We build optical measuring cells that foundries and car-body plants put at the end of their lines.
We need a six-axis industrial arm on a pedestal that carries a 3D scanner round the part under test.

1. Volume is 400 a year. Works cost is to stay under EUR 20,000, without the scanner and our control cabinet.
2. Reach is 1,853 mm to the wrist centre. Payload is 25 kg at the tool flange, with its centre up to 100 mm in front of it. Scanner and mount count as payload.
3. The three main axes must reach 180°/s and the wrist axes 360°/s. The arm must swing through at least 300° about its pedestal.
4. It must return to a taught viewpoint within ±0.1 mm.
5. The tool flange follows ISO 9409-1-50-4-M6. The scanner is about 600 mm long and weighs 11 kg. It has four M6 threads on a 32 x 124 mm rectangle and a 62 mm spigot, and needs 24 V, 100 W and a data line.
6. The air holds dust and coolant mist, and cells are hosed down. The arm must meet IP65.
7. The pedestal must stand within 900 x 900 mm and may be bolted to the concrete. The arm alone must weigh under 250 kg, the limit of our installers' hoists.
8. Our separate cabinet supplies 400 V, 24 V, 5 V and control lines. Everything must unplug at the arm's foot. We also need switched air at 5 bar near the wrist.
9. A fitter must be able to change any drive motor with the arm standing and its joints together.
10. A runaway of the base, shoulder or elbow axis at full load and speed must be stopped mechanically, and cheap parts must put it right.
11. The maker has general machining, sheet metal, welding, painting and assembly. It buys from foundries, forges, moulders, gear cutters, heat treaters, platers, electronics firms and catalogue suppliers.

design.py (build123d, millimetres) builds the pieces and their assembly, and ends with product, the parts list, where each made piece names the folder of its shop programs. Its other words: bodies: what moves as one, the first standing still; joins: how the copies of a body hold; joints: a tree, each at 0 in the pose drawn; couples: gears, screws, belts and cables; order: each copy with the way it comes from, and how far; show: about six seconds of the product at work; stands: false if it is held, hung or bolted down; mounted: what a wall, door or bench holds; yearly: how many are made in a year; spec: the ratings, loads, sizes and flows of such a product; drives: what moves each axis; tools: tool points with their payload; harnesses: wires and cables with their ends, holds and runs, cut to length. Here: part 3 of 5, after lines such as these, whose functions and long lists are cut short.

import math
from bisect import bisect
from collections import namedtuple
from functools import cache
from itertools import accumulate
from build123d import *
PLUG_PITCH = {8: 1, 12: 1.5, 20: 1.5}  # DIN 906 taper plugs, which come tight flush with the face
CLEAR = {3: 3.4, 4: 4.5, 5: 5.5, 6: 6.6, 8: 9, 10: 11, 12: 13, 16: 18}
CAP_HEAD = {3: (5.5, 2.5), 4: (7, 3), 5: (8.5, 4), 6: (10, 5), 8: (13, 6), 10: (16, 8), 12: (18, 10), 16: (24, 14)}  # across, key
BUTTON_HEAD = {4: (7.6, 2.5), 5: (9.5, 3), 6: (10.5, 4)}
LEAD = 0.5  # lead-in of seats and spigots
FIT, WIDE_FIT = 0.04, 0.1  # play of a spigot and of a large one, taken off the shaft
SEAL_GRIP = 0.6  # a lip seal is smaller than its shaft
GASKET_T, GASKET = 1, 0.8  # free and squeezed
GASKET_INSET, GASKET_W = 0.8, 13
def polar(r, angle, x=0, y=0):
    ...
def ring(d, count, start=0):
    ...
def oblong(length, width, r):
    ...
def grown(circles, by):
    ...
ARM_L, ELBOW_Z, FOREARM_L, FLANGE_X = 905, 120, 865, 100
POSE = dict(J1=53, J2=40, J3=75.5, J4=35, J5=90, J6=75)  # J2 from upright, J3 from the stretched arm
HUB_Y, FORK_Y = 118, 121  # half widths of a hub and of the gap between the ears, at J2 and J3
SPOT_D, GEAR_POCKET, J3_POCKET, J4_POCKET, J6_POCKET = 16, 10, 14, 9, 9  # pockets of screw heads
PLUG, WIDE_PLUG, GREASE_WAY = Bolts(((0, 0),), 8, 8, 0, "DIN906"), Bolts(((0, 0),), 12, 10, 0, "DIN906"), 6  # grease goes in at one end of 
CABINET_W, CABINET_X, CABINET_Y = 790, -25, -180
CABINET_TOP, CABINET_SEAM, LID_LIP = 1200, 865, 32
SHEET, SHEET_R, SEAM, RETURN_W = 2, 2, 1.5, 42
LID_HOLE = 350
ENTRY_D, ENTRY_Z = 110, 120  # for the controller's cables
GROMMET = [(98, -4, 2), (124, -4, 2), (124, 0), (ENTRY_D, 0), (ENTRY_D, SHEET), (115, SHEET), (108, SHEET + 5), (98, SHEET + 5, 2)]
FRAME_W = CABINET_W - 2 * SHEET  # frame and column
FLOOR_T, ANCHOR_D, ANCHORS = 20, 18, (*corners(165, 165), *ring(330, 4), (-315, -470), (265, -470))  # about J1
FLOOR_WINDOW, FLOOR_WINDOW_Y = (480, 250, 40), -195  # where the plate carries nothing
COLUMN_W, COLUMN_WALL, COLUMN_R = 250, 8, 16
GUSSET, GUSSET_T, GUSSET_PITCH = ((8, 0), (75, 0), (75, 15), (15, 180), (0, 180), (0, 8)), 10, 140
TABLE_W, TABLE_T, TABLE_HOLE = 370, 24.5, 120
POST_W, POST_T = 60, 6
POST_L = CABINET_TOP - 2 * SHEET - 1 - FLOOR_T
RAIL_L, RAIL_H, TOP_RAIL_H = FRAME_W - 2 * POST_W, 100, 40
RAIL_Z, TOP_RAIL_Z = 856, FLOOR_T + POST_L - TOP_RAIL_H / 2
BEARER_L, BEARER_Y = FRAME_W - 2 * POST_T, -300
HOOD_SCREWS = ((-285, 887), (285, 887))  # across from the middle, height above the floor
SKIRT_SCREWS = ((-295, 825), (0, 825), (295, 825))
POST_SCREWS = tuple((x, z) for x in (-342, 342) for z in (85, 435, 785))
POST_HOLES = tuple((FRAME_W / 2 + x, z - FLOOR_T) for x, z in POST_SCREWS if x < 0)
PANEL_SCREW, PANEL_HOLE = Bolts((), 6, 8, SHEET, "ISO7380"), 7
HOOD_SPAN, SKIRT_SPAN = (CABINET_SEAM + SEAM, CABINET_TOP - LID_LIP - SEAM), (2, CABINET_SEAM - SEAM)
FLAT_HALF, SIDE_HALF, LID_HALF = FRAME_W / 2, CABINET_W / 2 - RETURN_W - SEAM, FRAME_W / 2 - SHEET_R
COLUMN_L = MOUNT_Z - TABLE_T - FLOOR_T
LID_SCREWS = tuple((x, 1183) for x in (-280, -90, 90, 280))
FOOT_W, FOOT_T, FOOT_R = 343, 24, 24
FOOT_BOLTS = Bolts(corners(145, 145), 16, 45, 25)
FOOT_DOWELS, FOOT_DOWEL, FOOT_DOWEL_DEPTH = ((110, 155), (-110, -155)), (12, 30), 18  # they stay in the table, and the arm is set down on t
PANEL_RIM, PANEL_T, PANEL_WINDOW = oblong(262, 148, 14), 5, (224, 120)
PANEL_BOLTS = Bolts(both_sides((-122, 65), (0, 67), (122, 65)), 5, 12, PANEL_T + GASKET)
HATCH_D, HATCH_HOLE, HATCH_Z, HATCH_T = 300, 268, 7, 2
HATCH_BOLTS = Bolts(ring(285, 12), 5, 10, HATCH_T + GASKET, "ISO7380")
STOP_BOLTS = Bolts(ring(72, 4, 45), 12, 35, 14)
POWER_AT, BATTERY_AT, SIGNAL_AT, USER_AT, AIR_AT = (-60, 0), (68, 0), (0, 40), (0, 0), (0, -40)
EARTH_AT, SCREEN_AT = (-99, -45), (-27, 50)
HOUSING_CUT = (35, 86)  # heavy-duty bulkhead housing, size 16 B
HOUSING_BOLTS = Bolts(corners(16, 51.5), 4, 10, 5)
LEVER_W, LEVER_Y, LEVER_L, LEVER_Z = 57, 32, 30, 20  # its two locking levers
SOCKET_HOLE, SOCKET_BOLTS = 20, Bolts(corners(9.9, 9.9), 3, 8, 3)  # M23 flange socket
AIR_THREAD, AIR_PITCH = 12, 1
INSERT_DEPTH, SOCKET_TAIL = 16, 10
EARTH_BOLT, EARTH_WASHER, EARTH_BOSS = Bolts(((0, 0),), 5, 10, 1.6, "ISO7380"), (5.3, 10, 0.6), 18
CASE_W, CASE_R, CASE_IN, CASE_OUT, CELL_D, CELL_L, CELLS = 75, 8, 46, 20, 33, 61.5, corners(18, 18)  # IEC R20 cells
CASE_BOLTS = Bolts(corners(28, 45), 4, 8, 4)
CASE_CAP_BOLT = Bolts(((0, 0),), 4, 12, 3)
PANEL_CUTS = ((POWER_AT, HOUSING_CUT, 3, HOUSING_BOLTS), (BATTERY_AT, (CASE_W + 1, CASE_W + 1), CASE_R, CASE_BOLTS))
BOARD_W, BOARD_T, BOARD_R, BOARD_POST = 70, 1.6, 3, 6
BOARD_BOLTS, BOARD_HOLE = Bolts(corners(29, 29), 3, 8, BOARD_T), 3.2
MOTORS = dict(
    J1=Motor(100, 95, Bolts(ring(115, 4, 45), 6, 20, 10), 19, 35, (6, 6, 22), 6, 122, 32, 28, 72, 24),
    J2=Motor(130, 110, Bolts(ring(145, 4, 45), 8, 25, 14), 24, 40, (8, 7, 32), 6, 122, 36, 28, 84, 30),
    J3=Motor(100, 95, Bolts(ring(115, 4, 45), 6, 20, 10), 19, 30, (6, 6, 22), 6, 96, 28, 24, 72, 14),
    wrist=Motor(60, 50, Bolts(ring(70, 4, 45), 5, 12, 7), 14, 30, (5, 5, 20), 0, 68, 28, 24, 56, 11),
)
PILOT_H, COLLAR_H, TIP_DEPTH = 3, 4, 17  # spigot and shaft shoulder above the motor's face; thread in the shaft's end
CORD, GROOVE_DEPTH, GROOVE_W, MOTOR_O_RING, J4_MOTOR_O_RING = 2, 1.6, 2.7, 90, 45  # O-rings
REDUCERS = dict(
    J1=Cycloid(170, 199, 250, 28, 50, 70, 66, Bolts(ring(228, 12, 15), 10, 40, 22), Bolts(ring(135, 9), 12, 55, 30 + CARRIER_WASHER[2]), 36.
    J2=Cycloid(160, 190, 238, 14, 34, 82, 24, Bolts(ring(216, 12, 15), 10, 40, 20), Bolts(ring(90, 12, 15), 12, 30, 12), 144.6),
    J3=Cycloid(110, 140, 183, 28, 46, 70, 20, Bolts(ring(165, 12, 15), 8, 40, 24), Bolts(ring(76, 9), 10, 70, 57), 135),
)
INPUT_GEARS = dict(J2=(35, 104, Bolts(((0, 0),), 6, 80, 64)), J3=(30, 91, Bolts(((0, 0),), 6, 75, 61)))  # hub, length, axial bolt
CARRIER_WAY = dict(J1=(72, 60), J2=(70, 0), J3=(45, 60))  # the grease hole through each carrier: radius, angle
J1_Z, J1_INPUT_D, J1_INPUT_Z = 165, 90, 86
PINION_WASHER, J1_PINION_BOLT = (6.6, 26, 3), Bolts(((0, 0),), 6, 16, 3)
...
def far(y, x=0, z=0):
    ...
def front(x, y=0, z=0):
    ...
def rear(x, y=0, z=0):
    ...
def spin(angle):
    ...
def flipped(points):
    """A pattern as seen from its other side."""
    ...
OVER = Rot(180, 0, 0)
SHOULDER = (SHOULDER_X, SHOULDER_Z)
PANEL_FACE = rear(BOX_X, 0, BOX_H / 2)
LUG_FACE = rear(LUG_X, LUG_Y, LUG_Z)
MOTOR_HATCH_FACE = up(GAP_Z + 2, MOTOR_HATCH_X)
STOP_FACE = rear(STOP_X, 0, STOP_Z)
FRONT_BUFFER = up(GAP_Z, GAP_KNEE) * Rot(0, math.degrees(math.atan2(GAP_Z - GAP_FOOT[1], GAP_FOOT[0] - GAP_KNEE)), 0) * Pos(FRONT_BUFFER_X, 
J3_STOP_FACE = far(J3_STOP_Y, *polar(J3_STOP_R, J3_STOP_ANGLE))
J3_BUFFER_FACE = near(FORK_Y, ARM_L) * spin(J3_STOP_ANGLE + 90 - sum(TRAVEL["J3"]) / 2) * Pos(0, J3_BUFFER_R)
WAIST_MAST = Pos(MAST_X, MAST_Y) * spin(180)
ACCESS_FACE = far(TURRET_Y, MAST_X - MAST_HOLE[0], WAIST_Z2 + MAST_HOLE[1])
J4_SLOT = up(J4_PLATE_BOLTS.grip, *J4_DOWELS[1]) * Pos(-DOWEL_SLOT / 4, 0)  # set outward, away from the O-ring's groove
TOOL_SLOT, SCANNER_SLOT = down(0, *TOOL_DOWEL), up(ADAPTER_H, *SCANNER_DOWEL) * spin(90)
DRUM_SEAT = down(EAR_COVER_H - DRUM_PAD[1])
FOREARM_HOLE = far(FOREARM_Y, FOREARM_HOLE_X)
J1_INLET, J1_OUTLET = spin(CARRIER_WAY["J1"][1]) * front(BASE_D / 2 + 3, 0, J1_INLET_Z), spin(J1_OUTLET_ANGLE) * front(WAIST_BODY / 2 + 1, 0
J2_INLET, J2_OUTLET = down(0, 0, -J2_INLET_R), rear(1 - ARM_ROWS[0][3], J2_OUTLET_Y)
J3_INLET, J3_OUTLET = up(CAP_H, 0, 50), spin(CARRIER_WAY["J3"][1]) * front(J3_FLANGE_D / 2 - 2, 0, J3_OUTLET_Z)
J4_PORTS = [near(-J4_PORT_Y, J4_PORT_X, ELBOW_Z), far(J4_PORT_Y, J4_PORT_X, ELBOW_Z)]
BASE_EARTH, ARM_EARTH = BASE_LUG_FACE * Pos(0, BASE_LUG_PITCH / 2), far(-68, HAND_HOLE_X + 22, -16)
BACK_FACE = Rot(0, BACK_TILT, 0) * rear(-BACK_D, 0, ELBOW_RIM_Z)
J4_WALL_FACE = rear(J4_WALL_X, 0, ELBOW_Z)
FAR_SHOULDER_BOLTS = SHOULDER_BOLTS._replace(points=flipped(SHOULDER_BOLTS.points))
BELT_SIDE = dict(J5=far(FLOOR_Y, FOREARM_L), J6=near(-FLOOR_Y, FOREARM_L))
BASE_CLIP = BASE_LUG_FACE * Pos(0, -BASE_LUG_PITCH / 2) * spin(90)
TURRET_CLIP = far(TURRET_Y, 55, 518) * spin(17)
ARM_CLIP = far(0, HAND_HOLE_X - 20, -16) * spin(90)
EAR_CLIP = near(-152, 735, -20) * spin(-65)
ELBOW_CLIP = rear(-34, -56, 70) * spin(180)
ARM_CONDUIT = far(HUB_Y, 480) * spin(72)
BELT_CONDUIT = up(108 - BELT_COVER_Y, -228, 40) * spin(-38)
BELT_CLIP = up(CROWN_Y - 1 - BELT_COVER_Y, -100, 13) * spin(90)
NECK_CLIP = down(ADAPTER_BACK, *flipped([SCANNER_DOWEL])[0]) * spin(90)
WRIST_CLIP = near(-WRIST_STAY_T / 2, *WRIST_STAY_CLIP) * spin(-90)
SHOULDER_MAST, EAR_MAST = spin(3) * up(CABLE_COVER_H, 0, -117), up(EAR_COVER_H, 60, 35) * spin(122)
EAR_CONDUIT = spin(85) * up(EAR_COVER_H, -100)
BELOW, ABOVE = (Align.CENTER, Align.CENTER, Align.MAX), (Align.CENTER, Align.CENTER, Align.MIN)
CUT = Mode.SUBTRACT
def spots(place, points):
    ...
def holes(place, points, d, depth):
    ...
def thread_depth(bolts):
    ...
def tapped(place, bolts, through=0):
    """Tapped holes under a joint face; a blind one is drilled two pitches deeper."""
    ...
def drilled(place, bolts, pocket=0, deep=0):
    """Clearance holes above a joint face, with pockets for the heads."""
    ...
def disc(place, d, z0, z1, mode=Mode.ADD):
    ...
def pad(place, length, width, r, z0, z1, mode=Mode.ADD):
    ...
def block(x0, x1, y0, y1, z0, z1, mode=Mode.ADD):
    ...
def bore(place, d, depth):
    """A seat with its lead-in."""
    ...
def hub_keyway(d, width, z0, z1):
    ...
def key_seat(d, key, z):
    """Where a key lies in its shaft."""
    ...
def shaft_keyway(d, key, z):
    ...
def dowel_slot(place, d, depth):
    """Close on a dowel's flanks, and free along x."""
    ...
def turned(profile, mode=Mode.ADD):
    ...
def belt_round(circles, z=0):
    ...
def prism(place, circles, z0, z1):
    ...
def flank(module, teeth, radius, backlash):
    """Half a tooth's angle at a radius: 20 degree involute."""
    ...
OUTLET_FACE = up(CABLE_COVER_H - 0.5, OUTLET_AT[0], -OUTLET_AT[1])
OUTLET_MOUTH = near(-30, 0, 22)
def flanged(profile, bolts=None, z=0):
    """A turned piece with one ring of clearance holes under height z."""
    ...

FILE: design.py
@cache
def make_j4_motor_plate():
    thick = J4_PLATE_BOLTS.grip
    with BuildPart() as lid:
        plate(J4_PLATE, thick, J4_PLATE_BOLTS)
        holes(up(thick), J4_DOWELS[:1], TOOL_DOWEL_D, thick)
        dowel_slot(J4_SLOT, TOOL_DOWEL_D, thick)
        bore(up(thick, 0, J4_CENTRES), MOTORS["wrist"].pilot, PILOT_H + GROOVE_DEPTH)
        disc(Pos(0, J4_CENTRES), J4_PINION_HOLE, 0, thick, CUT)
        tapped(up(thick, 0, J4_CENTRES), J4_MOTOR_BOLTS, thick)
        bore(up(thick), *J4_SEAL[1:])
        disc(Pos(), J4_SEAL[0] + 4, 0, thick, CUT)
        with BuildSketch():
            add(Face(belt_round(grown(J4_GROOVE, GROOVE_W / 2))))
            add(Face(belt_round(grown(J4_GROOVE, -GROOVE_W / 2))), mode=CUT)
        extrude(amount=GROOVE_DEPTH, mode=CUT)
    return lid.part


@cache
def make_grease_cap():
    with BuildPart() as cap:
        turned(GREASE_CAP)
        drilled(Pos(), REDUCERS["J3"].case_bolts)
        tapped(J3_INLET, PLUG, PLUG.length)
    return cap.part


@cache
def make_cross_shaft():
    with BuildPart() as shaft:
        turned(CROSS_SHAFT)
        for z in CROSS_KEYS:
            shaft_keyway(SHAFT_BEARING[0], SHAFT_KEY, z)
        tapped(down(CROSS_SHAFT[0][1]), END_SCREW)
        tapped(up(CROSS_SHAFT[-1][1]), END_SCREW)
    return shaft.part


@cache
def make_tool_flange():
    with BuildPart() as flange:
        turned(TOOL_FLANGE)
        drilled(Pos(), J6_OUT_BOLTS, J6_POCKET, 7)
        tapped(up(FLANGE_X - J6_X), TOOL_BOLTS, FLANGE_X - J6_X)
        holes(up(FLANGE_X - J6_X), (TOOL_DOWEL,), TOOL_DOWEL_D, FLANGE_X - J6_X)
    return flange.part


@cache
def make_adapter():
    with BuildPart() as adapter:
        turned(ADAPTER)
        Box(ADAPTER_W, 2 * ADAPTER_L, 4 * ADAPTER_H, mode=Mode.INTERSECT)
        drilled(Pos(), TOOL_BOLTS)
        dowel_slot(TOOL_SLOT, TOOL_DOWEL_D, TOOL_DOWEL_DEPTH)
        drilled(down(ADAPTER_H), SCANNER_BOLTS)
        dowel_slot(SCANNER_SLOT, TOOL_DOWEL_D, SCANNER_BOLTS.grip)
        tapped(NECK_CLIP, CLIP_BOLT, SCANNER_BOLTS.grip)
    return adapter.part


# ---- Sheet pieces; they lie on z = 0 and fold up
def plate(outline, thick, *patterns):
    add(prism(Pos(), outline, 0, thick))
    for bolts in patterns:
        holes(up(thick), bolts.points, CLEAR[bolts.m], thick)


def lip(place, length, height, thick=SHEET, r=SHEET_R):
    """A square bend and its leg, at an edge that runs along y of the place."""
    with BuildSketch(Plane(place * near(0))) as bend:
        with BuildLine():
            ThreePointArc((0, 0), polar(r + thick, -45, 0, r + thick), (r + thick, r + thick))
            Polyline((r + thick, r + thick), (r + thick, height), (r, height), (r, r + thick))
            ThreePointArc((r, r + thick), polar(r, -45, 0, r + thick), (0, thick))
            Line((0, thick), (0, 0))
        make_face()
    extrude(bend.sketch, length / 2, both=True)


def gasket(rim, bolts):
    with BuildPart() as sheet:
        plate(grown(rim, -GASKET_INSET), GASKET_T, bolts)
        add(prism(Pos(), grown(rim, -GASKET_W), 0, GASKET_T), mode=CUT)
    return sheet.part


@cache
def make_shoulder_gasket():
    return gasket(SHOULDER_RIM, SHOULDER_BOLTS)


@cache
def make_ear_gasket():
    return gasket(EAR_RIM, EAR_BOLTS)


@cache
def make_elbow_gasket():
    return gasket(ELBOW_RIM, ELBOW_BOLTS)


@cache
def make_belt_gasket():
    return gasket(BELT_RIM, BELT_BOLTS)


@cache
def make_hand_hole_gasket():
    return gasket(HAND_HOLE_RIM, HAND_HOLE_BOLTS)

@cache
def make_panel_gasket():
    return gasket(PANEL_RIM, PANEL_BOLTS)


@cache
def make_motor_hatch_gasket():
    return gasket(MOTOR_HATCH_RIM, MOTOR_HATCH_BOLTS)


@cache
def make_base_gasket():
    with BuildPart() as sheet:
        disc(Pos(), HATCH_D - 2 * GASKET_INSET, 0, GASKET_T)
        disc(Pos(), HATCH_D - 2 * GASKET_W, 0, GASKET_T, CUT)
        drilled(Pos(), HATCH_BOLTS)
    return sheet.part


@cache
def make_motor_hatch():
    with BuildPart() as hatch:
        plate(MOTOR_HATCH_RIM, MOTOR_HATCH_T, MOTOR_HATCH_BOLTS)
        tapped(up(MOTOR_HATCH_T, REAR_BUFFER_X), BUFFER_BOLTS, MOTOR_HATCH_T)
    return hatch.part


@cache
def make_hand_hole_cover():
    with BuildPart() as cover:
        plate(HAND_HOLE_RIM, PLATE_T, HAND_HOLE_BOLTS)
    return cover.part


@cache
def make_oblong_plate():
    with BuildPart() as tag:
        plate(oblong(PLATE_L, PLATE_H, PLATE_R), PLATE_T, PLATE_BOLTS)
    return tag.part


@cache
def make_base_hatch():
    with BuildPart() as hatch:
        disc(Pos(), HATCH_D, 0, HATCH_T)
        drilled(Pos(), HATCH_BOLTS)
    return hatch.part


@cache
def make_connector_panel():
    with BuildPart() as panel:
        plate(PANEL_RIM, PANEL_T, PANEL_BOLTS)
        for at, size, r, bolts in PANEL_CUTS:
            pad(Pos(at), *size, r, 0, PANEL_T, CUT)
            tapped(up(PANEL_T, *at), bolts, PANEL_T)
        for at in (SIGNAL_AT, USER_AT):
            holes(up(PANEL_T), (at,), SOCKET_HOLE, PANEL_T)
            tapped(up(PANEL_T, *at), SOCKET_BOLTS, PANEL_T)
        holes(up(PANEL_T), (AIR_AT,), AIR_THREAD, PANEL_T)
        holes(up(PANEL_T), (EARTH_AT, SCREEN_AT), EARTH_BOLT.m, PANEL_T)
    return panel.part


@cache
def make_cable_mast():
    with BuildPart() as mast:
        block(-MAST_W / 2, MAST_W / 2, 2 * MAST_T, MAST_FOOT, 0, MAST_T)
        lip(Pos(0, 2 * MAST_T) * spin(-90), MAST_W, MAST_H, MAST_T, MAST_T)
        drilled(Pos(), MAST_BOLTS)
        tapped(near(0, *MAST_HOLE), CLIP_BOLT, MAST_T)
    return mast.part


@cache
def make_conduit_stay():
    with BuildPart() as stay:
        plate(STAY_OUTLINE, LUG_BOLTS.grip, LUG_BOLTS)
        tapped(up(LUG_BOLTS.grip, *STAY_CLIP), CLIP_BOLT, LUG_BOLTS.grip)
    return stay.part


@cache
def wrist_stay_flats():
    """Foot and blade, each from its side of the bend."""
    flats = []
    for outline in (WRIST_STAY_FOOT, WRIST_STAY_BLADE):
        with BuildSketch() as flat:
            Polygon(*(p[:2] for p in outline), align=None)
            for x, y, r in (p for p in outline if len(p) > 2):
                fillet(flat.vertices().sort_by_distance((x, y))[0], r)
            if outline is WRIST_STAY_FOOT:
                with Locations((0, -WRIST_STAY_HEEL)):
                    Circle(WRIST_UNIT["body"] / 2 + 0.4, mode=CUT)
        flats.append(flat.face())
    return flats


@cache
def make_wrist_stay():
    (foot, blade), (inner, outer) = wrist_stay_flats(), WRIST_STAY_ROOT
    with BuildPart() as stay:
        extrude(Pos(0, WRIST_STAY_HEEL) * foot, WRIST_STAY_T, dir=(0, 0, 1))
        lip(Pos((inner + outer) / 2, WRIST_STAY_HEEL) * spin(-90), outer - inner, WRIST_STAY_BEND + 1, WRIST_STAY_T, WRIST_STAY_R)
        extrude(near(0, 0, WRIST_STAY_BEND) * blade, WRIST_STAY_T / 2, both=True)
        holes(up(WRIST_STAY_T), WRIST_STAY_BOLTS.points, CLEAR[WRIST_STAY_BOLTS.m], WRIST_STAY_T)
        tapped(WRIST_CLIP, CLIP_BOLT, WRIST_STAY_T)
    return stay.part


@cache
def make_motor_plate():
    with BuildPart() as slide:
        plate(oblong(*MOTOR_PLATE), MOTOR_PLATE_T)
        disc(Pos(), MOTOR_PLATE_HOLE, 0, MOTOR_PLATE_T, CUT)
        tapped(up(MOTOR_PLATE_T), MOTORS["wrist"].bolts, MOTOR_PLATE_T)
        with BuildSketch():  # slots for tightening the belt
            with Locations(*MOTOR_PLATE_BOLTS.points):
                SlotCenterToCenter(SLOT_L, CLEAR[MOTOR_PLATE_BOLTS.m])
        extrude(amount=MOTOR_PLATE_T, mode=CUT)
    return slide.part


@cache
def make_pressure_ring():
    hole, outside, thick = PRESSURE_RING
    with BuildPart() as washer:
        disc(Pos(), outside, 0, thick)
        disc(Pos(), hole, 0, thick, CUT)
        drilled(Pos(), J4_OUT_BOLTS)
        holes(up(thick), ROLL_DOWELS, ROLL_DOWEL[0] + 0.2, thick)
    return washer.part


@cache
def make_encoder_board():
    with BuildPart() as board:
        plate(oblong(BOARD_W, BOARD_W, BOARD_R), BOARD_T)
        holes(up(BOARD_T), BOARD_BOLTS.points, BOARD_HOLE, BOARD_T)
    return board.part


# ---- Pedestal
def lowered(points, by):
    return tuple((x, z - by) for x, z in points)


@cache
def make_floor_plate():
    with BuildPart() as floor:
        plate(oblong(FRAME_W, FRAME_W, 3), FLOOR_T)
        holes(up(FLOOR_T, -CABINET_X, -CABINET_Y), ANCHORS, ANCHOR_D, FLOOR_T)
        pad(Pos(0, FLOOR_WINDOW_Y), *FLOOR_WINDOW, 0, FLOOR_T, CUT)
    return floor.part


@cache
def make_gusset():
    with BuildPart() as gusset:
        with BuildSketch():
            Polygon(*GUSSET, align=None)
        extrude(amount=GUSSET_T)
    return gusset.part


@cache
def make_column():
    with BuildPart() as column:
        plate(oblong(COLUMN_W, COLUMN_W, COLUMN_R), COLUMN_L)
        add(prism(Pos(), grown(oblong(COLUMN_W, COLUMN_W, COLUMN_R), -COLUMN_WALL), 0, COLUMN_L), mode=CUT)
    return column.part


@cache
def make_table():
    with BuildPart() as table:
        plate(oblong(TABLE_W, TABLE_W, FOOT_R), TABLE_T)
        disc(Pos(), TABLE_HOLE, 0, TABLE_T, CUT)
        tapped(up(TABLE_T), FOOT_BOLTS, TABLE_T)
        holes(up(TABLE_T), FOOT_DOWELS, FOOT_DOWEL[0], TABLE_T)
    return table.part


@cache
def make_post():
    with BuildPart() as post:
        block(0, POST_W, 0, POST_W, 0, POST_L)
        block(POST_T, POST_W, POST_T, POST_W, 0, POST_L, CUT)
        holes(near(0), POST_HOLES, PANEL_SCREW.m, POST_T)
        holes(front(POST_T), POST_HOLES, PANEL_SCREW.m, POST_T)
    return post.part


def rail(height, points):
    with BuildPart() as bar:
        Box(RAIL_L, height, POST_T, align=BELOW)
        holes(Pos(), points, PANEL_SCREW.m, POST_T)
    return bar.part


@cache
def make_seam_rail():
    return rail(RAIL_H, lowered(HOOD_SCREWS + SKIRT_SCREWS, RAIL_Z))


@cache
def make_top_rail():
    return rail(TOP_RAIL_H, lowered(LID_SCREWS, TOP_RAIL_Z))


@cache
def make_lid_bearer():
    with BuildPart() as bar:
        Box(BEARER_L, POST_T, TOP_RAIL_H, align=BELOW)
    return bar.part


def cabinet_panel(span, points, returns):
    z0, z1 = span
    half = FLAT_HALF if returns else SIDE_HALF
    with BuildPart() as panel:
        block(-half, half, 0, z1 - z0, 0, SHEET)
        holes(up(SHEET), lowered(points, z0), PANEL_HOLE, SHEET)
        for turn in (0, 180) if returns else ():
            lip(Pos(0, (z1 - z0) / 2) * spin(turn) * Pos(half, 0), z1 - z0, RETURN_W)
    return panel.part


@cache
def make_hood_front():
    return cabinet_panel(HOOD_SPAN, HOOD_SCREWS, True)


@cache
def make_hood_side():
    return cabinet_panel(HOOD_SPAN, HOOD_SCREWS, False)


@cache
def make_skirt_front():
    return cabinet_panel(SKIRT_SPAN, SKIRT_SCREWS + POST_SCREWS, False)


@cache
def make_skirt_back():
    with BuildPart() as skirt:
        add(make_skirt_front())
        holes(up(SHEET), lowered([(0, ENTRY_Z)], SKIRT_SPAN[0]), ENTRY_D, SHEET)
    return skirt.part


@cache
def make_skirt_side():
    return cabinet_panel(SKIRT_SPAN, SKIRT_SCREWS + POST_SCREWS, True)


def lid_lips(way):
    end, middle = way * CABINET_X + LID_HALF, -way * CABINET_Y
    return [(Pos(end, middle), 2 * LID_HALF), *((Pos((end + SEAM / 2) / 2, middle + side * LID_HALF) * spin(90 * side), end - SEAM / 2) for side in (1, -1))]


def lid_half(way):
    """The half of the lid before (1) or behind (-1) the J1 axis, upside down."""
    end, middle, _ = lid_lips(way)[0][0].position
    with BuildPart() as lid:
        block(SEAM / 2, end, middle - LID_HALF, middle + LID_HALF, 0, SHEET)
        disc(Pos(), LID_HOLE, 0, SHEET, CUT)
        for place, length in lid_lips(way):
            lip(place, length, LID_LIP)
        holes(near(middle - CABINET_W), lid_holes(way), PANEL_HOLE, 2 * CABINET_W)
    return lid.part


def lid_holes(way):
    return [(way * (CABINET_X + x), CABINET_TOP - z) for x, z in LID_SCREWS if way * x > 0]


@cache
def make_front_lid():
    return lid_half(1)


@cache
def make_rear_lid():
    return lid_half(-1)


# ---- Servo motors, bought. The flange's face is z = 0, the shaft points to +z
def motor_shell(m, z0, z1):
    with BuildSketch(Plane.XY.offset(z0)) as outline:
        Rectangle(m.size, m.size)
        Circle(0.56 * m.size, mode=Mode.INTERSECT)
        with Locations(*m.bolts.points):
            Circle(CAP_HEAD[m.bolts.m][0] / 2 + 1.5, mode=CUT)
    extrude(outline.sketch, z1 - z0)


def motor_sockets(m):
    """The mouths of the power and encoder sockets."""
    mouth = rear if m is MOTORS["wrist"] else front
    return (mouth(0, m.size / 2 + m.socket / 2, -m.stator - m.brake / 2) * up(10),
            mouth(0, m.cap / 2 + 6, -m.stator - m.brake - m.encoder / 2) * up(10))


@cache
def make_stator(axis):
    m = MOTORS[axis]
    with BuildPart() as stator:
        pad(Pos(), m.size, m.size, m.size / 8, -m.bolts.grip, 0)
        motor_shell(m, -m.stator, -m.bolts.grip)
        turned([(0, 0), (m.pilot - FIT, 0), (m.pilot - FIT, PILOT_H, LEAD), (0, PILOT_H)])
        drilled(OVER, m.bolts)
        gap, coil, journal = 0.5 * m.size + 1, 0.8 * m.size, m.shaft + 6.06
        turned([(0, -m.stator), (journal, -m.stator), (journal, 8 - m.stator), (coil, 8 - m.stator), (coil, 13 - m.stator), (gap, 13 - m.stator),
                (gap, -19), (coil, -19), (coil, -14), (journal, -14), (journal, PILOT_H), (0, PILOT_H)], CUT)
    return stator.part


def key_z(m):
    return (m.reach + COLLAR_H) / 2


@cache
def make_rotor(axis):
    m = MOTORS[axis]
    brake, code = -m.stator - m.brake / 2, -m.stator - m.brake - 8
    with BuildPart() as rotor:
        turned([(0, -m.stator), (m.shaft + 6, -m.stator), (m.shaft + 6, COLLAR_H), (m.shaft - 0.02, COLLAR_H), (m.shaft - 0.02, m.reach, LEAD), (0, m.reach)])
        disc(Pos(), 0.5 * m.size, 13 - m.stator, -19)  # magnets
        disc(Pos(), 10, code, -m.stator)
        disc(Pos(), 0.7 * m.size, brake - 2, brake + 2)  # brake disc
        disc(Pos(), 0.6 * m.cap, code - 1.5, code)  # code disc
        shaft_keyway(m.shaft, m.key, key_z(m))
        if m.tip:
            disc(up(m.reach), m.tip, -TIP_DEPTH, 0, CUT)
    return rotor.part


@cache
def make_brake(axis):
    m = MOTORS[axis]
    with BuildPart() as brake:
        motor_shell(m, -m.stator - m.brake, -m.stator)
        pad(motor_sockets(m)[0], m.socket + 2, m.socket + 4, 2, -20, 0)
        disc(Pos(), 11, -m.stator - m.brake, -m.stator, CUT)
        disc(up(-m.stator - m.brake / 2), 0.7 * m.size + 2, -2.3, 2.3, CUT)
    return brake.part


@cache
def make_encoder(axis):
    m = MOTORS[axis]
    top = -m.stator - m.brake
    with BuildPart() as encoder:
        turned([(0, top - m.encoder), (m.cap - 2, top - m.encoder, 3), (m.cap, top), (m.cap - 8, top), (m.cap - 8, top - 12), (0, top - 12)])
        pad(motor_sockets(m)[1], 18, 16, 2, -20, 0)
    return encoder.part


# ---- Reducers, bought; their teeth are not drawn
def o_ring_z(r):
    return r.z1 + 9


@cache
def make_cycloid_case(axis):
    r = REDUCERS[axis]
    groove, root = (o_ring_z(r) - GROOVE_W / 2, o_ring_z(r) + GROOVE_W / 2), r.body - 2 * GROOVE_DEPTH
    with BuildPart() as case:
        turned([(r.carrier + 0.1, 7), (r.body - WIDE_FIT, 7, 1), (r.body - WIDE_FIT, r.z0), (r.flange, r.z0, 1), (r.flange, r.z1, 1), (r.body - WIDE_FIT, r.z1), (r.body - WIDE_FIT, groove[0]),
                (root, groove[0]), (root, groove[1]), (r.body - WIDE_FIT, groove[1]), (r.body - WIDE_FIT, r.length, 1), (r.carrier + 0.1, r.length),
                (r.carrier + 0.1, r.length - 18.05), (r.carrier - 10, r.length - 23.05), (r.carrier - 10, 27.05), (r.carrier + 0.1, 22.05)])
        holes(up(r.z1), r.case_bolts.points, CLEAR[r.case_bolts.m], r.z1 - r.z0)
        if axis == "J2":  # end cover, which steadies the input gear
            turned([(r.bore - 1.9, r.length - 12), (r.bore + 6, r.length - 12), (r.bore + 6, r.length + 0.5), (r.carrier + 1, r.length + 0.5), (r.carrier + 1, r.length),
                    (r.body - 8, r.length), (r.body - 8, r.length + 3), (r.bore - 1.9, r.length + 3)])
            holes(up(r.length + 3), ring(r.carrier - 50, 6), 46, 3)  # windows for the grease
    return case.part


@cache
def make_cycloid_carrier(axis):
    r = REDUCERS[axis]
    with BuildPart() as carrier:
        turned([(r.bore, 0), (r.carrier - WIDE_FIT, 0, 1), (r.carrier - WIDE_FIT, 22), (r.carrier - 10.1, 27), (r.carrier - 10.1, r.length - 23), (r.carrier - WIDE_FIT, r.length - 18),
                (r.carrier - WIDE_FIT, r.length, 1), (r.bore, r.length)])
        holes(up(r.length), [polar(*CARRIER_WAY[axis])], GREASE_WAY, r.length)
        if axis == "J1":
            disc(Pos(), J1_INPUT_D + 0.1, 40, r.length, CUT)
            disc(Pos(), J1_INPUT_D + 12.1, 44.95, 60.05, CUT)
            tapped(OVER, WAIST_TUBE_BOLTS, thread_depth(WAIST_TUBE_BOLTS))
        else:
            disc(Pos(), INPUT_GEARS[axis][0] + 3, 0, 26, CUT)
        if axis == "J2":
            disc(Pos(), r.bore + 8, r.length - 13, r.length, CUT)
        if axis == "J3":
            drilled(Pos(), r.carrier_bolts, 17, r.length)
        else:
            tapped(OVER, r.carrier_bolts, thread_depth(r.carrier_bolts))
    return carrier.part


@cache
def make_j1_input():
    with BuildPart() as shaft:
        disc(Pos(), J1_INPUT_D + 12, 45, 60)  # its bearing
        disc(Pos(), 68, 45, 60, CUT)
        turned([(68, 41), (J1_INPUT_D, 41, 1), (J1_INPUT_D, 72), (110 - FIT, 72), (110 - FIT, J1_INPUT_Z, LEAD), (68, J1_INPUT_Z)])
        tapped(up(J1_INPUT_Z), CENTRE_GEAR_BOLTS, thread_depth(CENTRE_GEAR_BOLTS))
    return shaft.part


@cache
def make_input_gear(axis):
    m, (hub, length, _) = MOTORS[axis], INPUT_GEARS[axis]
    stem = REDUCERS[axis].bore - 2
    with BuildPart() as gear:
        turned([(m.shaft, COLLAR_H, LEAD), (hub, COLLAR_H, LEAD), (hub, m.reach + 7, 1.5), (stem, m.reach + 7), (stem, length, 1), (CLEAR[m.tip], length),
                (CLEAR[m.tip], m.reach + 1), (m.shaft, m.reach + 1)])
        hub_keyway(m.shaft, m.key[0], 0, m.reach)
    return gear.part


def make_roll_unit_housing():
    up = (Align.CENTER, Align.CENTER, Align.MIN)
    with BuildPart() as case:
        with Locations((0, 0, -ROLL_UNIT_DEPTH)):
            Cylinder(ROLL_UNIT_BODY / 2, ROLL_UNIT_DEPTH + ROLL_UNIT_TOP, align=up)
        chamfer(case.edges().filter_by(GeomType.CIRCLE), 0.8)
        Cylinder(ROLL_UNIT_OD / 2, ROLL_UNIT_FT, align=up)
        with Locations((0, 0, ROLL_UNIT_FT)):
            with PolarLocations(ROLL_UNIT_PCD / 2, ROLL_UNIT_N):
                Hole(ROLL_UNIT_HOLE / 2, ROLL_UNIT_FT)
        with BuildSketch(Plane.XY.offset(0.2 * ROLL_UNIT_DEPTH - ROLL_UNIT_DEPTH)):  # joint of the input cover
            Circle(ROLL_UNIT_BODY / 2 + 1)
            Circle(ROLL_UNIT_BODY / 2 - 0.4, mode=Mode.SUBTRACT)
        extrude(amount=0.5, mode=Mode.SUBTRACT)
        with Locations((0, 0, -ROLL_UNIT_DEPTH)):
            with PolarLocations(0.43 * ROLL_UNIT_BODY, 6, start_angle=30):  # sunk screws of the cover
                Cylinder(0.035 * ROLL_UNIT_BODY, 4, mode=Mode.SUBTRACT)
        with Locations((0, 0, 2)):  # the output turns in here, on its rollers
            Cylinder(ROLL_UNIT_OUTD / 2 + 0.45, ROLL_UNIT_OUTZ, align=up, mode=Mode.SUBTRACT)
        Hole(ROLL_UNIT_SHAFT / 2 + 0.45)
    return case.part


def make_roll_unit_output():
    with BuildPart() as disc:
        with Locations((0, 0, 2.3)):
            Cylinder((ROLL_UNIT_OUTD - FIT) / 2, ROLL_UNIT_OUTZ - 2.3, align=(Align.CENTER, Align.CENTER, Align.MIN))
        chamfer(disc.edges().filter_by(GeomType.CIRCLE), 0.5)
        with Locations((0, 0, ROLL_UNIT_OUTZ)):
            with PolarLocations(ROLL_UNIT_OPCD / 2, ROLL_UNIT_ON):
                Hole(ROLL_UNIT_OM / 2, thread_depth(J4_OUT_BOLTS))
            Cylinder(ROLL_UNIT_SHAFT / 2 + 2.5, 2, mode=Mode.SUBTRACT)  # seat of the shaft's seal
        Hole(ROLL_UNIT_SHAFT / 2 + 0.45)
    return disc.part


def make_roll_unit_input_shaft():
    low, up = ROLL_UNIT_OUTZ + 1 - ROLL_UNIT_L, (Align.CENTER, Align.CENTER, Align.MIN)
    with BuildPart() as shaft:
        with Locations((0, 0, low)):
            Cylinder(ROLL_UNIT_SHAFT / 2, ROLL_UNIT_L, align=up)
            Cylinder(ROLL_UNIT_IND / 2, -ROLL_UNIT_DEPTH - 0.4 - low, align=up)
        with Locations((0, 0, low)):
            with PolarLocations(ROLL_UNIT_IPCD / 2, 6):
                Cylinder(ROLL_UNIT_IM / 2, 9, mode=Mode.SUBTRACT)
        Hole(ROLL_UNIT_BORE / 2)
        chamfer(shaft.faces().sort_by(Axis.Z)[-1].edges(), 0.5)
    return shaft.part


@cache
def make_wrist_case():
    u = WRIST_UNIT
    with BuildPart() as case:
        turned([(u["out_d"] + 0.1, u["nose"]), (u["body"] - FIT, u["nose"], 1), (u["body"] - FIT, u["z0"]), (u["flange"], u["z0"], LEAD), (u["flange"], u["z1"], LEAD),
                (u["body"] - FIT, u["z1"]), (u["body"] - FIT, u["length"], 1), (20.1, u["length"]), (20.1, 30), (u["out_d"] + 0.1, 30)])
        drilled(up(u["z0"]), WRIST_CASE_BOLTS)
    return case.part


@cache
def make_wrist_output(bolts, drive):
    d, cavity = WRIST_UNIT["out_d"] - FIT, drive + 0.4
    with BuildPart() as output:  # output disc with flexspline or planet carrier
        turned([(0, 0), (d, 0, LEAD), (d, 29.9), (cavity, 29.9), (cavity, 14), (0, 14)])
        tapped(OVER, bolts, thread_depth(bolts))
    return output.part


@cache
def make_wrist_input(drive):
    u = WRIST_UNIT
    with BuildPart() as shaft:  # wave generator or sun gear on its shaft
        turned([(0, 20), (drive, 20), (drive, 29), (20, 29), (20, u["collar"]), (u["shaft"] - 0.02, u["collar"]), (u["shaft"] - 0.02, u["end"], LEAD), (0, u["end"])])
        shaft_keyway(u["shaft"], SHAFT_KEY, WRIST_KEY_Z)
        tapped(up(u["end"]), END_SCREW, thread_depth(END_SCREW))
    return shaft.part


# ---- Other bought parts
@cache
def make_mitre_gear(hand):
    """Its cone's apex is the origin, its back lies toward +z. hand: 1 for a right-hand spiral, -1 for a left."""
    module, teeth = MITRE["module"], MITRE["teeth"]
    cone, root = module * teeth / math.sqrt(2), -1.25 * module
    toe = 1 - MITRE["face"] / cone

    def heel(h):
        return (cone + h) / math.sqrt(2), (cone - h) / math.sqrt(2)

    side = [(heel(h)[0], polar(cone + h, flank(module, teeth * math.sqrt(2), cone + h, 0.15))[1], heel(h)[1]) for h in (root - 0.5, -module / 2, 0, module / 2, module)]
    outline = [Vector(p) for p in (*side, *flipped(side))]
    r, z = heel(root)
    twist = hand * math.degrees(math.tan(math.radians(MITRE["spiral"])) * math.sqrt(2))
    sections = [Wire.make_polygon([(p * k).rotate(Axis.Z, twist * math.log(k)) for p in outline]) for k in (0.995, (1 + toe) / 2, toe + 0.005)]
    with BuildPart() as gear:
        turned([(18, toe * z), (2 * toe * r, toe * z), (2 * r, z), (2 * r - 6, z + 3), (MITRE["hub"], z + 3), (MITRE["hub"], MITRE["back"] - 2), (16, MITRE["back"] - 2),
                (16, MITRE["back"]), (12, MITRE["back"]), (12, MITRE_SEAT), (18, MITRE_SEAT)])
        with PolarLocations(0, teeth):
            add(Solid.make_loft(sections))
        hub_keyway(12, SHAFT_KEY[0], MITRE_SEAT, MITRE["back"])
    return gear.part


def pitch_radius(teeth):
    return teeth * BELT_PITCH / (2 * math.pi)


@cache
def make_pulley(teeth, shaft, key, hub=0):
    tips = pitch_radius(teeth) - BELT_LAND
    with BuildPart() as pulley:
        with BuildSketch():
            Circle(tips)
            with PolarLocations(tips, teeth):
                RectangleRounded(4.4, 3.4, 1.5, mode=CUT)
        extrude(amount=PULLEY_W)
        if hub:  # only the motor's pulley has rims, so that the belt slides off the other
            for z in (0, PULLEY_W - 1):
                disc(Pos(), 2 * tips + 5, z, z + 1)
            disc(Pos(), PULLEY_HUB_D, -hub, 0)
            disc(front(0, 0, -hub / 2), SET_SCREW.m, 0, 20, CUT)
        disc(Pos(), shaft, -hub, PULLEY_W, CUT)
        hub_keyway(shaft, key, -hub, PULLEY_W)
    return pulley.part


@cache
def make_belt(axis):
    """Round the wrist's pulley at the origin and the motor's on +x."""
    r1, r2, centres = pitch_radius(WRIST_TEETH), pitch_radius(MOTOR_TEETH[axis]), BELT_CENTRES[axis]
    a = math.asin((r2 - r1) / centres)
    first, run = r1 * (math.pi / 2 - a), centres * math.cos(a)

    def point(s, h):  # s along the pitch line from the far side of the wrist's pulley, h outside it
        if s < first:
            return polar(r1 + h, 180 - math.degrees(s / r1))
        if s < first + run:
            return polar(s - first, math.degrees(a), *polar(r1 + h, 90 + math.degrees(a)))
        return polar(r2 + h, 90 + math.degrees(a - (s - first - run) / r2), centres)

    tooth = [(-u, h) for u, h in BELT_TOOTH[::-1]] + list(BELT_TOOTH)
    half = BELT_TEETH[axis] // 2
    inside = [point(k * BELT_PITCH + u, -BELT_LAND - h) for k in range(half + 1) for u, h in tooth if 0 < k * BELT_PITCH + u < half * BELT_PITCH]
    with BuildPart() as belt:
        back = belt_round(((centres, 0, r2 + BELT_BACK), (0, 0, r1 + BELT_BACK)))
        extrude(Face(back, [Wire.make_polygon([*inside, *flipped(inside)])]), BELT_W / 2, both=True)
    return belt.part


@cache
def make_key(key):
    with BuildPart() as feather:
        with BuildSketch():
            SlotOverall(key[2], key[0])
        extrude(amount=key[1])
    return feather.part


def raceway(size, play=0, inset=0):
    """The outside of a bearing's inner ring, with the groove for the balls."""
    d, outside, width = size
    land, groove = (d + k * (outside - d) + play for k in (0.32, 0.2))
    return [(land, inset), (land, 0.28 * width), (groove, 0.4 * width), (groove, 0.6 * width), (land, 0.72 * width), (land, width - inset)]


@cache
def make_outer_ring(size):
    """With balls and seals."""
    d, outside, width = size
    race = outside - 0.32 * (outside - d)
    return flanged([(race, 0), (outside, 0, LEAD), (outside, width, LEAD), (race, width), (race, width - 0.4), *raceway(size, 0.1, 0.4)[::-1], (race, 0.4)])


@cache
def make_inner_ring(size):
    d, _, width = size
    return flanged([(d, 0, LEAD), *raceway(size), (d, width, LEAD)])


def roller_track(d):
    middle = ROLL_BEARING[2] / 2
    return [(d, 0), (d, middle - ROLLER_V), (d + 2 * ROLLER_V, middle), (d, middle + ROLLER_V), (d, ROLL_BEARING[2])]


@cache
def make_roll_bearing_outer():
    _, outside, width = ROLL_BEARING
    with BuildPart() as race:
        turned([(outside, 0, 1), (outside, width, 1), *roller_track(ROLLER_CIRCLE + 0.1)[::-1]])
        drilled(Pos(), ROLL_OUTER_BOLTS, ROLL_OUTER_POCKET, width)
    return race.part


@cache
def make_roll_bearing_inner():
    d, _, width = ROLL_BEARING
    with BuildPart() as race:
        turned([(d, 0, 1), *roller_track(ROLLER_CIRCLE), (d, width, 1)])
        tapped(up(width), ROLL_INNER_BOLTS, width)
    return race.part


@cache
def make_seal(size):
    """Its air side lies on z = 0."""
    d, outside, width = size
    outline = ((0.93, 0), (1, 0.1), (1, 0.9), (0.93, 1), (0.72, 1), (0.72, 0.28), (0.32, 0.28), (0.36, 0.9), (0.2, 0.95), (0, 0.72), (0.16, 0.28), (0, 0.06), (0.18, 0))
    return flanged([(d + a * (outside - d) if a else d - SEAL_GRIP, b * width) for a, b in outline])


@cache
def make_o_ring(inside):
    with BuildPart() as cord:
        Torus((inside + CORD) / 2, CORD / 2)
    return cord.part


@cache
def make_plate_o_ring():
    groove = belt_round(J4_GROOVE)
    with BuildPart() as cord:
        with BuildSketch(Plane(groove @ 0, z_dir=groove % 0)):
            Circle(CORD / 2)
        sweep(path=groove)
    return cord.part


@cache
def make_grommet():
    return flanged(GROMMET)


@cache
def make_blanking_plug():
    return flanged(BLANK)


@cache
def make_washer(hole, outside, thick):
    return flanged([(hole, 0), (outside, 0), (outside, thick), (hole, thick)])


@cache
def make_dowel(d, length):
    return flanged([(0, 0), (d, 0, 0.6), (d, length, 0.6), (0, length)])

@cache
def make_end_cap():
    d, thick = END_CAP
    return flanged([(0, 0), (0, -2), (d - 5, -2), (d - 5, -thick), (d, -thick, 0.8), (d, 0, LEAD)])


@cache
def make_screw(kind, m, length):
    shank = [(0, -length), (m, -length, 0.12 * m), (m, 0)]
    with BuildPart() as screw:
        if kind == "ISO4026":
            key, top = m / 2, 0
            turned([*shank, (0, 0)])
        elif kind == "DIN906":  # its thread tapers 1 in 16, and is drawn with the major diameter where it comes tight
            key, top, edge = m / 2, 0, 0.6 * PLUG_PITCH[m]
            turned([(0, -length), (m - length / 32, -length, edge), (m, -length / 2), (m, 0, edge), (0, 0)])
        elif kind == "ISO7380":
            (head, key), top = BUTTON_HEAD[m], 0.55 * m
            turned([*shank, (head, 0), (head, 0.15 * top), (0.8 * head, 0.6 * top), (1.25 * key, top), (0, top)])
        else:
            (head, key), top = CAP_HEAD[m], m
            turned([*shank, (head, 0), (head, top, m / 12), (0, top)])
        with BuildSketch(Plane.XY.offset(top)):
            RegularPolygon(key / 2, 6, major_radius=False)
        extrude(amount=-0.6 * key, mode=CUT)
    return screw.part


def clip_centre(d):
    return Pos(-d / 2 - 9, 0, d / 2 + CLIP_WALL)


@cache
def make_clip(d, width=15):
    x = clip_centre(d).position.X
    with BuildPart() as clip:
        disc(clip_centre(d) * far(0), d + 2 * CLIP_WALL - 0.4, -width / 2, width / 2)
        block(x, 7.5, -width / 2, width / 2, 0, CLIP_BOLT.grip)
        disc(clip_centre(d) * far(0), d, -width, width, CUT)
        drilled(Pos(), CLIP_BOLT)
    return clip.part


@cache
def make_bulkhead_housing():
    with BuildPart() as housing:
        plate(oblong(43, 113, 4), HOUSING_BOLTS.grip, HOUSING_BOLTS)
        pad(Pos(), 43, 93, 5, 0, 29)
        for pivot in (spin(turn) * up(LEVER_Z, 0, LEVER_Y) for turn in (0, 180)):
            disc(pivot * front(0), 8, -LEVER_W / 2, LEVER_W / 2)
            disc(pivot * front(0, LEVER_L), 8, -LEVER_W / 2, LEVER_W / 2)
            for cheek in (front(LEVER_W / 2, LEVER_L / 2), rear(-LEVER_W / 2, LEVER_L / 2)):
                pad(pivot * cheek, LEVER_L + 12, 14, 6, -3, -1)
        pad(Pos(), 37, 88, 3, 12, 29, CUT)
        pad(Pos(), HOUSING_CUT[0] - 1, HOUSING_CUT[1] - 1, 3, -INSERT_DEPTH, 24)
        holes(up(24), [(x, 7 * k + 3.5) for x in (-10, -3.5, 3.5, 10) for k in range(-5, 5)], 2.5, 8)
    return housing.part


@cache
def make_flange_socket():
    with BuildPart() as socket:
        plate(oblong(26, 26, 3), SOCKET_BOLTS.grip, SOCKET_BOLTS)
        turned([(0, -SOCKET_TAIL), (SOCKET_HOLE - 0.4, -SOCKET_TAIL, 1), (SOCKET_HOLE - 0.4, 0), (22, 0), (22, 24, 1), (18, 24), (18, 12), (0, 12)])
    return socket.part


@cache
def make_angled_socket():
    with BuildPart() as socket:
        plate(oblong(26, 26, 3), SOCKET_BOLTS.grip, SOCKET_BOLTS)
        turned([(0, -SOCKET_TAIL), (SOCKET_HOLE - 0.4, -SOCKET_TAIL, 1), (SOCKET_HOLE - 0.4, 0), (22, 0), (22, 36, 3), (0, 36)])
        disc(OUTLET_MOUTH, 13.5, -30, -10)
        disc(OUTLET_MOUTH, 23, -15, 0)
    return socket.part


@cache
def make_air_union(wall):
    with BuildPart() as union:
        with BuildSketch():
            RegularPolygon(7, 6, major_radius=False)
        extrude(amount=4)
        turned([(0, -wall - 4), (AIR_THREAD - 2, -wall - 4), (AIR_THREAD - 2, -wall), (AIR_THREAD, -wall), (AIR_THREAD, 7, 1), (0, 7)])
        disc(Pos(), 4, -wall - 4, 7, CUT)
    return union.part


@cache
def make_valve():
    length, width, height = VALVE_SIZE
    with BuildPart() as valve:
        pad(Pos(), length, width, 2, -height, 0)
        tapped(Pos(), VALVE_BOLTS, thread_depth(VALVE_BOLTS))
    return valve.part


@cache
def make_battery_case():
    with BuildPart() as case:
        plate(oblong(CASE_W + 4, 100, 6), CASE_BOLTS.grip, CASE_BOLTS)
        pad(Pos(), CASE_W, CASE_W, CASE_R, -CASE_IN, CASE_OUT)
        holes(up(CASE_OUT), CELLS, CELL_D + 0.6, CELL_L)
        tapped(up(CASE_OUT), CASE_CAP_BOLT, thread_depth(CASE_CAP_BOLT))
        with spots(up(-CASE_IN), BOARD_BOLTS.points):
            Cylinder(3.5, BOARD_POST, align=BELOW)
        tapped(down(-CASE_IN - BOARD_POST), BOARD_BOLTS, thread_depth(BOARD_BOLTS))
    return case.part


@cache
def make_battery_cap():
    with BuildPart() as cap:
        plate(oblong(CASE_W, CASE_W, CASE_R), CASE_CAP_BOLT.grip, CASE_CAP_BOLT)
        chamfer(cap.faces().sort_by(Axis.Z)[-1].outer_wire().edges(), 1)
    return cap.part


@cache
def make_cell():
    return flanged([(0, 0), (CELL_D, 0, 1), (CELL_D, CELL_L - 1.5, 1), (9, CELL_L - 1.5), (9, CELL_L), (0, CELL_L)])


# ---- Where things sit
CABINET = Pos(CABINET_X, CABINET_Y)
SIDES = [CABINET * spin(90 * k) for k in range(4)]  # front, far, back, near
PANEL = BASE * PANEL_FACE * up(GASKET + PANEL_T)
BATTERY = PANEL * Pos(BATTERY_AT)
BOARD = BATTERY * down(-CASE_IN - BOARD_POST)
STOP = BASE * STOP_FACE
WAIST_LINERS = [BASE * down(J1_Z + WAIST_TUBE[0][1]), BASE * up(J1_Z + WAIST_TUBE[-1][1])]
EARTHS = [PANEL * down(-PANEL_T, *EARTH_AT), PANEL * down(-PANEL_T, *SCREEN_AT), BASE * BASE_EARTH, ARM * ARM_EARTH]
NEAR_SHOULDER, FAR_SHOULDER = TURRET * near(-TURRET_Y, *SHOULDER), TURRET * far(TURRET_Y, *SHOULDER)
OUTLET = FAR_SHOULDER * up(GASKET) * OUTLET_FACE
EARS = [ARM * near(-EAR_Y, ARM_L), ARM * far(EAR_Y, ARM_L)]
DRUM = EARS[0] * up(GASKET) * DRUM_SEAT
TOP_HATCH = TURRET * MOTOR_HATCH_FACE
J2_BUFFERS, J3_STOP = [TOP_HATCH * up(GASKET + MOTOR_HATCH_T, REAR_BUFFER_X), TURRET * FRONT_BUFFER], ELBOW * J3_STOP_FACE
HAND_HOLES = [ARM * far(HAND_HOLE_Y, HAND_HOLE_X), FOREARM * FOREARM_HOLE]
TRUNNIONS = [TURRET * far(TRUNNION_Y, *SHOULDER), ARM * near(-TRUNNION_Y, ARM_L)]
HUB_SEATS = [ARM * far(HUB_Y), ELBOW * near(-HUB_Y)]
BELTS = {axis: FOREARM * side for axis, side in BELT_SIDE.items()}
BELT_FACES = [side * up(FOREARM_Y - FLOOR_Y) for side in BELTS.values()]
MOTOR = dict(J1=TURRET * down(WAIST_Z2, -J1_CENTRES), J2=TURRET * far(J2_MOTOR_Y, *SHOULDER) * spin(90), J3=ELBOW * far(J3_MOTOR_Y) * spin(-90),
             J4=ELBOW * front(J4_MOTOR_X, 0, ELBOW_Z + J4_CENTRES) * spin(90), **{axis: side * Pos(-BELT_CENTRES[axis], 0) for axis, side in BELTS.items()})
WRIST_MOTORS = [MOTOR[axis] for axis in ("J4", "J5", "J6")]
CASE = dict(J1=TURRET * up(J1_Z), J2=ARM * far(J2_Y), J3=ARM * far(J3_Y, ARM_L), J4=ELBOW * front(J4_X, 0, ELBOW_Z), J5=FOREARM * far(J5_Y, FOREARM_L), J6=WRIST * rear(J6_X))
OUTPUT = dict(J1=BASE * up(J1_Z), J2=TURRET * far(J2_Y, *SHOULDER), J3=ELBOW * far(J3_Y), J4=FOREARM * front(J4_X) * spin(J4_CLOCK), J5=WRIST * far(J5_Y), J6=TOOL * front(J6_X) * OVER)
GREASE_CAP_SEAT = CASE["J3"] * up(REDUCERS["J3"].z1)
J4_INPUT = CASE["J4"] * spin(90)
J4_WHEEL = J4_INPUT * down(J4_INPUT_Z)
J4_FACE = OUTPUT["J4"] * up(ROLL_UNIT_OUTZ)
ROLL_LINERS = [J4_FACE * down(ROLL_TUBE[0][1]), J4_FACE * up(ROLL_TUBE[-1][1])]
CROSS = FOREARM * near(0, FOREARM_L)  # the shaft that takes J6's drive along the J5 axis
J6_INPUT = CASE["J6"] * spin(180 + POSE["J5"])
MITRES = [CROSS, J6_INPUT * down(J6_X)]
SHAFT_ENDS = [CASE["J5"] * up(PULLEY_Y + PULLEY_W - J5_Y), CROSS * up(PULLEY_Y + PULLEY_W), *(gear * down(MITRE_SEAT) for gear in MITRES)]
SHAFT_KEYS = [place * key_seat(WRIST_UNIT["shaft"], SHAFT_KEY, z) for place, z in ((CASE["J5"], WRIST_KEY_Z), (CROSS, CROSS_KEYS[1]), (CROSS, CROSS_KEYS[0]), (J6_INPUT, WRIST_KEY_Z))]
MOTOR_KEY = {axis: place * key_seat((m := MOTORS.get(axis, MOTORS["wrist"])).shaft, m.key, key_z(m)) for axis, place in MOTOR.items()}
J1_PINION_END = MOTOR["J1"] * up(COLLAR_H + J1_PINION_TEETH[1])
VALVE = BELTS["J5"] * up(-VALVE_BOLTS.grip, *VALVE_AT)
AIR_OUTLETS = [FOREARM * front(YOKE_X, *at) for at in AIR_PORTS]
FLANGE = TOOL * front(FLANGE_X)
WRIST_STAY = WRIST * front(WRIST_STAY_X)
WRIST_NOSE_FACE = WRIST_STAY * up(-WRIST_CASE_BOLTS.grip)
MASTS = [TURRET * up(WAIST_Z2) * WAIST_MAST, FAR_SHOULDER * up(GASKET) * SHOULDER_MAST, EARS[1] * up(GASKET) * EAR_MAST]
MAST_CLIPS = [mast * near(0, *MAST_HOLE) * spin(lean) for mast, lean in zip(MASTS, (180, *CONDUIT_LEANS[1:]))]
WAIST_CLIPS = [BASE * BASE_CLIP, MAST_CLIPS[0]]
ARM_CLIPS = [TURRET * TURRET_CLIP, ARM * ARM_CLIP, ARM * EAR_CLIP, ELBOW * ELBOW_CLIP]
CONDUIT_CLIPS = [TURRET * LUG_FACE * up(LUG_BOLTS.grip, *STAY_CLIP) * spin(CONDUIT_LEANS[0]), MAST_CLIPS[1], ARM * ARM_CONDUIT, EARS[1] * up(GASKET) * EAR_CONDUIT, MAST_CLIPS[2],
                 BELT_FACES[0] * up(GASKET) * BELT_CONDUIT]
LEAD_CLIPS = [BELT_FACES[0] * up(GASKET) * BELT_CLIP, WRIST_STAY * WRIST_CLIP, FLANGE * NECK_CLIP]

# Screws go in with thread locker. Plugs, screws in through holes and the flanges of grease rooms get liquid sealant; neither is drawn
# name: pattern, the faces on which it stands, the body of each face
SCREWS = {
    "Foot bolt": (FOOT_BOLTS, [BASE], ["base"]),
    "Hood screw": (PANEL_SCREW._replace(points=HOOD_SCREWS), [s * front(FRAME_W / 2) for s in SIDES], ["base"] * 4),
    "Skirt screw": (PANEL_SCREW._replace(points=SKIRT_SCREWS + POST_SCREWS), [s * front(FRAME_W / 2) for s in SIDES], ["base"] * 4),
    "Lid screw": (PANEL_SCREW._replace(points=LID_SCREWS), [s * front(FRAME_W / 2) for s in SIDES[1::2]], ["base"] * 2),
    "Hatch screw": (HATCH_BOLTS, [BASE * down(HATCH_Z)], ["base"]),
    "Panel screw": (PANEL_BOLTS, [BASE * PANEL_FACE], ["base"]),
    "Housing screw": (HOUSING_BOLTS, [PANEL * Pos(POWER_AT)], ["base"]),
    "Socket screw": (SOCKET_BOLTS, [PANEL * Pos(USER_AT), OUTLET, PANEL * Pos(SIGNAL_AT)], ["base", "turret", "base"]),
    "Earth screw": (EARTH_BOLT, EARTHS, ["base", "base", "base", "upper arm"]),
    "Battery case screw": (CASE_BOLTS, [BATTERY], ["base"]),
    "Battery cap screw": (CASE_CAP_BOLT, [BATTERY * up(CASE_OUT)], ["base"]),
    "Board screw": (BOARD_BOLTS, [BOARD], ["base"]),
    "Stop bolt": (STOP_BOLTS, [STOP], ["base"]),
    "J1 inlet plug": (WIDE_PLUG, [BASE * J1_INLET], ["base"]),
    "J1 carrier bolt": (REDUCERS["J1"].carrier_bolts, [OUTPUT["J1"] * OVER], ["base"]),
    "Waist tube screw": (WAIST_TUBE_BOLTS, [OUTPUT["J1"] * OVER], ["base"]),
    "J1 case bolt": (REDUCERS["J1"].case_bolts, [TURRET * down(WAIST_Z0)], ["turret"]),
    "Waist bolt": (WAIST_BOLTS, [TURRET * down(WAIST_Z2)], ["turret"]),
    "J1 outlet plug": (PLUG, [TURRET * up(WAIST_Z0) * J1_OUTLET], ["turret"]),
    "Centre gear screw": (CENTRE_GEAR_BOLTS, [CASE["J1"] * up(J1_INPUT_Z)], ["J1 input"]),
    "J1 pinion screw": (J1_PINION_BOLT, [J1_PINION_END], ["J1 rotor"]),
    "J1 motor bolt": (MOTORS["J1"].bolts, [MOTOR["J1"] * OVER], ["turret"]),
    "Motor hatch screw": (MOTOR_HATCH_BOLTS, [TOP_HATCH], ["turret"]),
    "Buffer screw": (BUFFER_BOLTS, J2_BUFFERS, ["turret"] * 2),
    "Mast screw": (MAST_BOLTS, MASTS, ["turret", "turret", "upper arm"]),
    "Access plug": (ACCESS_PLUG, [TURRET * ACCESS_FACE], ["turret"]),
    "Oblong plate screw": (PLATE_BOLTS, [NEAR_SHOULDER * Pos(PLATE_AT)], ["turret"]),
    "Stay bolt": (LUG_BOLTS, [TURRET * LUG_FACE], ["turret"]),
    "Motor cover screw": (SHOULDER_BOLTS, [NEAR_SHOULDER], ["turret"]),
    "Cable cover screw": (FAR_SHOULDER_BOLTS, [FAR_SHOULDER], ["turret"]),
    "Cup bolt": (CUP_BOLTS, [TURRET * near(-EAR_BOSS_Y, *SHOULDER)], ["turret"]),
    "J2 carrier bolt": (REDUCERS["J2"].carrier_bolts, [OUTPUT["J2"] * OVER], ["turret"]),
    "J2 case bolt": (REDUCERS["J2"].case_bolts, [CASE["J2"] * down(REDUCERS["J2"].z1)], ["upper arm"]),
    "J2 motor bolt": (MOTORS["J2"].bolts, [MOTOR["J2"] * OVER], ["turret"]),
    "J2 input bolt": (INPUT_GEARS["J2"][2], [MOTOR["J2"] * up(MOTORS["J2"].reach)], ["J2 rotor"]),
    "J2 grease plug": (PLUG, [MOTOR["J2"] * J2_INLET, ARM * J2_OUTLET], ["turret", "upper arm"]),
    "Trunnion screw": (TRUNNION_BOLTS, TRUNNIONS[:1], ["turret"]),
    "Elbow trunnion screw": (ELBOW_TRUNNION_BOLTS, TRUNNIONS[1:], ["upper arm"]),
    "Hand hole screw": (HAND_HOLE_BOLTS, HAND_HOLES, ["upper arm", "forearm"]),
    "Ear cover screw": (EAR_BOLTS, EARS, ["upper arm"] * 2),
    "Drum screw": (DRUM_BOLTS, [DRUM], ["upper arm"]),
    "J3 stop bolt": (J3_STOP_BOLT, [J3_STOP * up(-J3_STOP_DEPTH)], ["elbow"]),
    "J3 buffer bolt": (J3_BUFFER_BOLTS, [ARM * J3_BUFFER_FACE * OVER], ["upper arm"]),
    "J3 case bolt": (REDUCERS["J3"].case_bolts, [CASE["J3"] * up(REDUCERS["J3"].z0)], ["upper arm"]),
    "J3 grease plug": (PLUG, [GREASE_CAP_SEAT * J3_INLET, ELBOW * far(J3_MOTOR_Y) * J3_OUTLET], ["upper arm", "elbow"]),
    "J3 carrier bolt": (REDUCERS["J3"].carrier_bolts, [OUTPUT["J3"]], ["elbow"]),
    "J3 flange bolt": (J3_FLANGE_BOLTS, [ELBOW * far(J3_MOTOR_Y)], ["elbow"]),
    "J3 motor bolt": (MOTORS["J3"].bolts, [MOTOR["J3"] * OVER], ["elbow"]),
    "J3 input bolt": (INPUT_GEARS["J3"][2], [MOTOR["J3"] * up(MOTORS["J3"].reach)], ["J3 rotor"]),
    "Elbow cap screw": (ELBOW_BOLTS, [ELBOW * BACK_FACE], ["elbow"]),
    "J4 motor bolt": (J4_MOTOR_BOLTS, [MOTOR["J4"] * OVER], ["elbow"]),
    "J4 plate bolt": (J4_PLATE_BOLTS, [ELBOW * J4_WALL_FACE], ["elbow"]),
    "J4 grease plug": (PLUG, [ELBOW * mouth for mouth in J4_PORTS], ["elbow"] * 2),
    "J4 case screw": (J4_CASE_BOLTS, [CASE["J4"]], ["elbow"]),
    "J4 gear screw": (J4_GEAR_BOLTS, [J4_WHEEL], ["J4 input"]),
    "Roll bearing screw": (ROLL_OUTER_BOLTS, [CASE["J4"] * up(ROLL_BEARING_Z)], ["elbow"]),
    "Roll hub screw": (ROLL_INNER_BOLTS, [J4_FACE * up(ROLL_HUB_TAIL)], ["forearm"]),
    "J4 output screw": (J4_OUT_BOLTS, [J4_FACE], ["forearm"]),
    "Set screw": (SET_SCREW, [place * front(PULLEY_HUB_D / 2, 0, z) for place, z in zip(WRIST_MOTORS, (COLLAR_H + SET_SCREW_Z, *[PULLEY_Y - FLOOR_Y - PULLEY_HUB / 2] * 2))],
                  ["J4 rotor", "J5 rotor", "J6 rotor"]),
    "Wrist motor screw": (MOTORS["wrist"].bolts, [place * OVER for place in WRIST_MOTORS[1:]], ["forearm"] * 2),
    "Motor plate screw": (MOTOR_PLATE_BOLTS, WRIST_MOTORS[1:], ["forearm"] * 2),
    "Valve screw": (VALVE_BOLTS, [VALVE], ["forearm"]),
    "Belt cover screw": (BELT_BOLTS, BELT_FACES, ["forearm"] * 2),
    "J5 case screw": (WRIST_CASE_BOLTS, [BELTS["J5"]], ["forearm"]),
    "J5 output screw": (J5_OUT_BOLTS, [OUTPUT["J5"] * OVER], ["wrist"]),
    "Wrist trunnion screw": (WRIST_TRUNNION_BOLTS, [WRIST * near(-WRIST_Y)], ["wrist"]),
    "Wrist oil plug": (WRIST_PLUGS, [WRIST * rear(LEAD - WRIST_R)], ["wrist"]),
    "Shaft end screw": (END_SCREW, SHAFT_ENDS, ["J5 input", "cross shaft", "cross shaft", "J6 input"]),
    "J6 case screw": (J6_CASE_BOLTS, [WRIST_NOSE_FACE], ["wrist"]),
    "Wrist stay screw": (WRIST_STAY_BOLTS, [WRIST_NOSE_FACE], ["wrist"]),
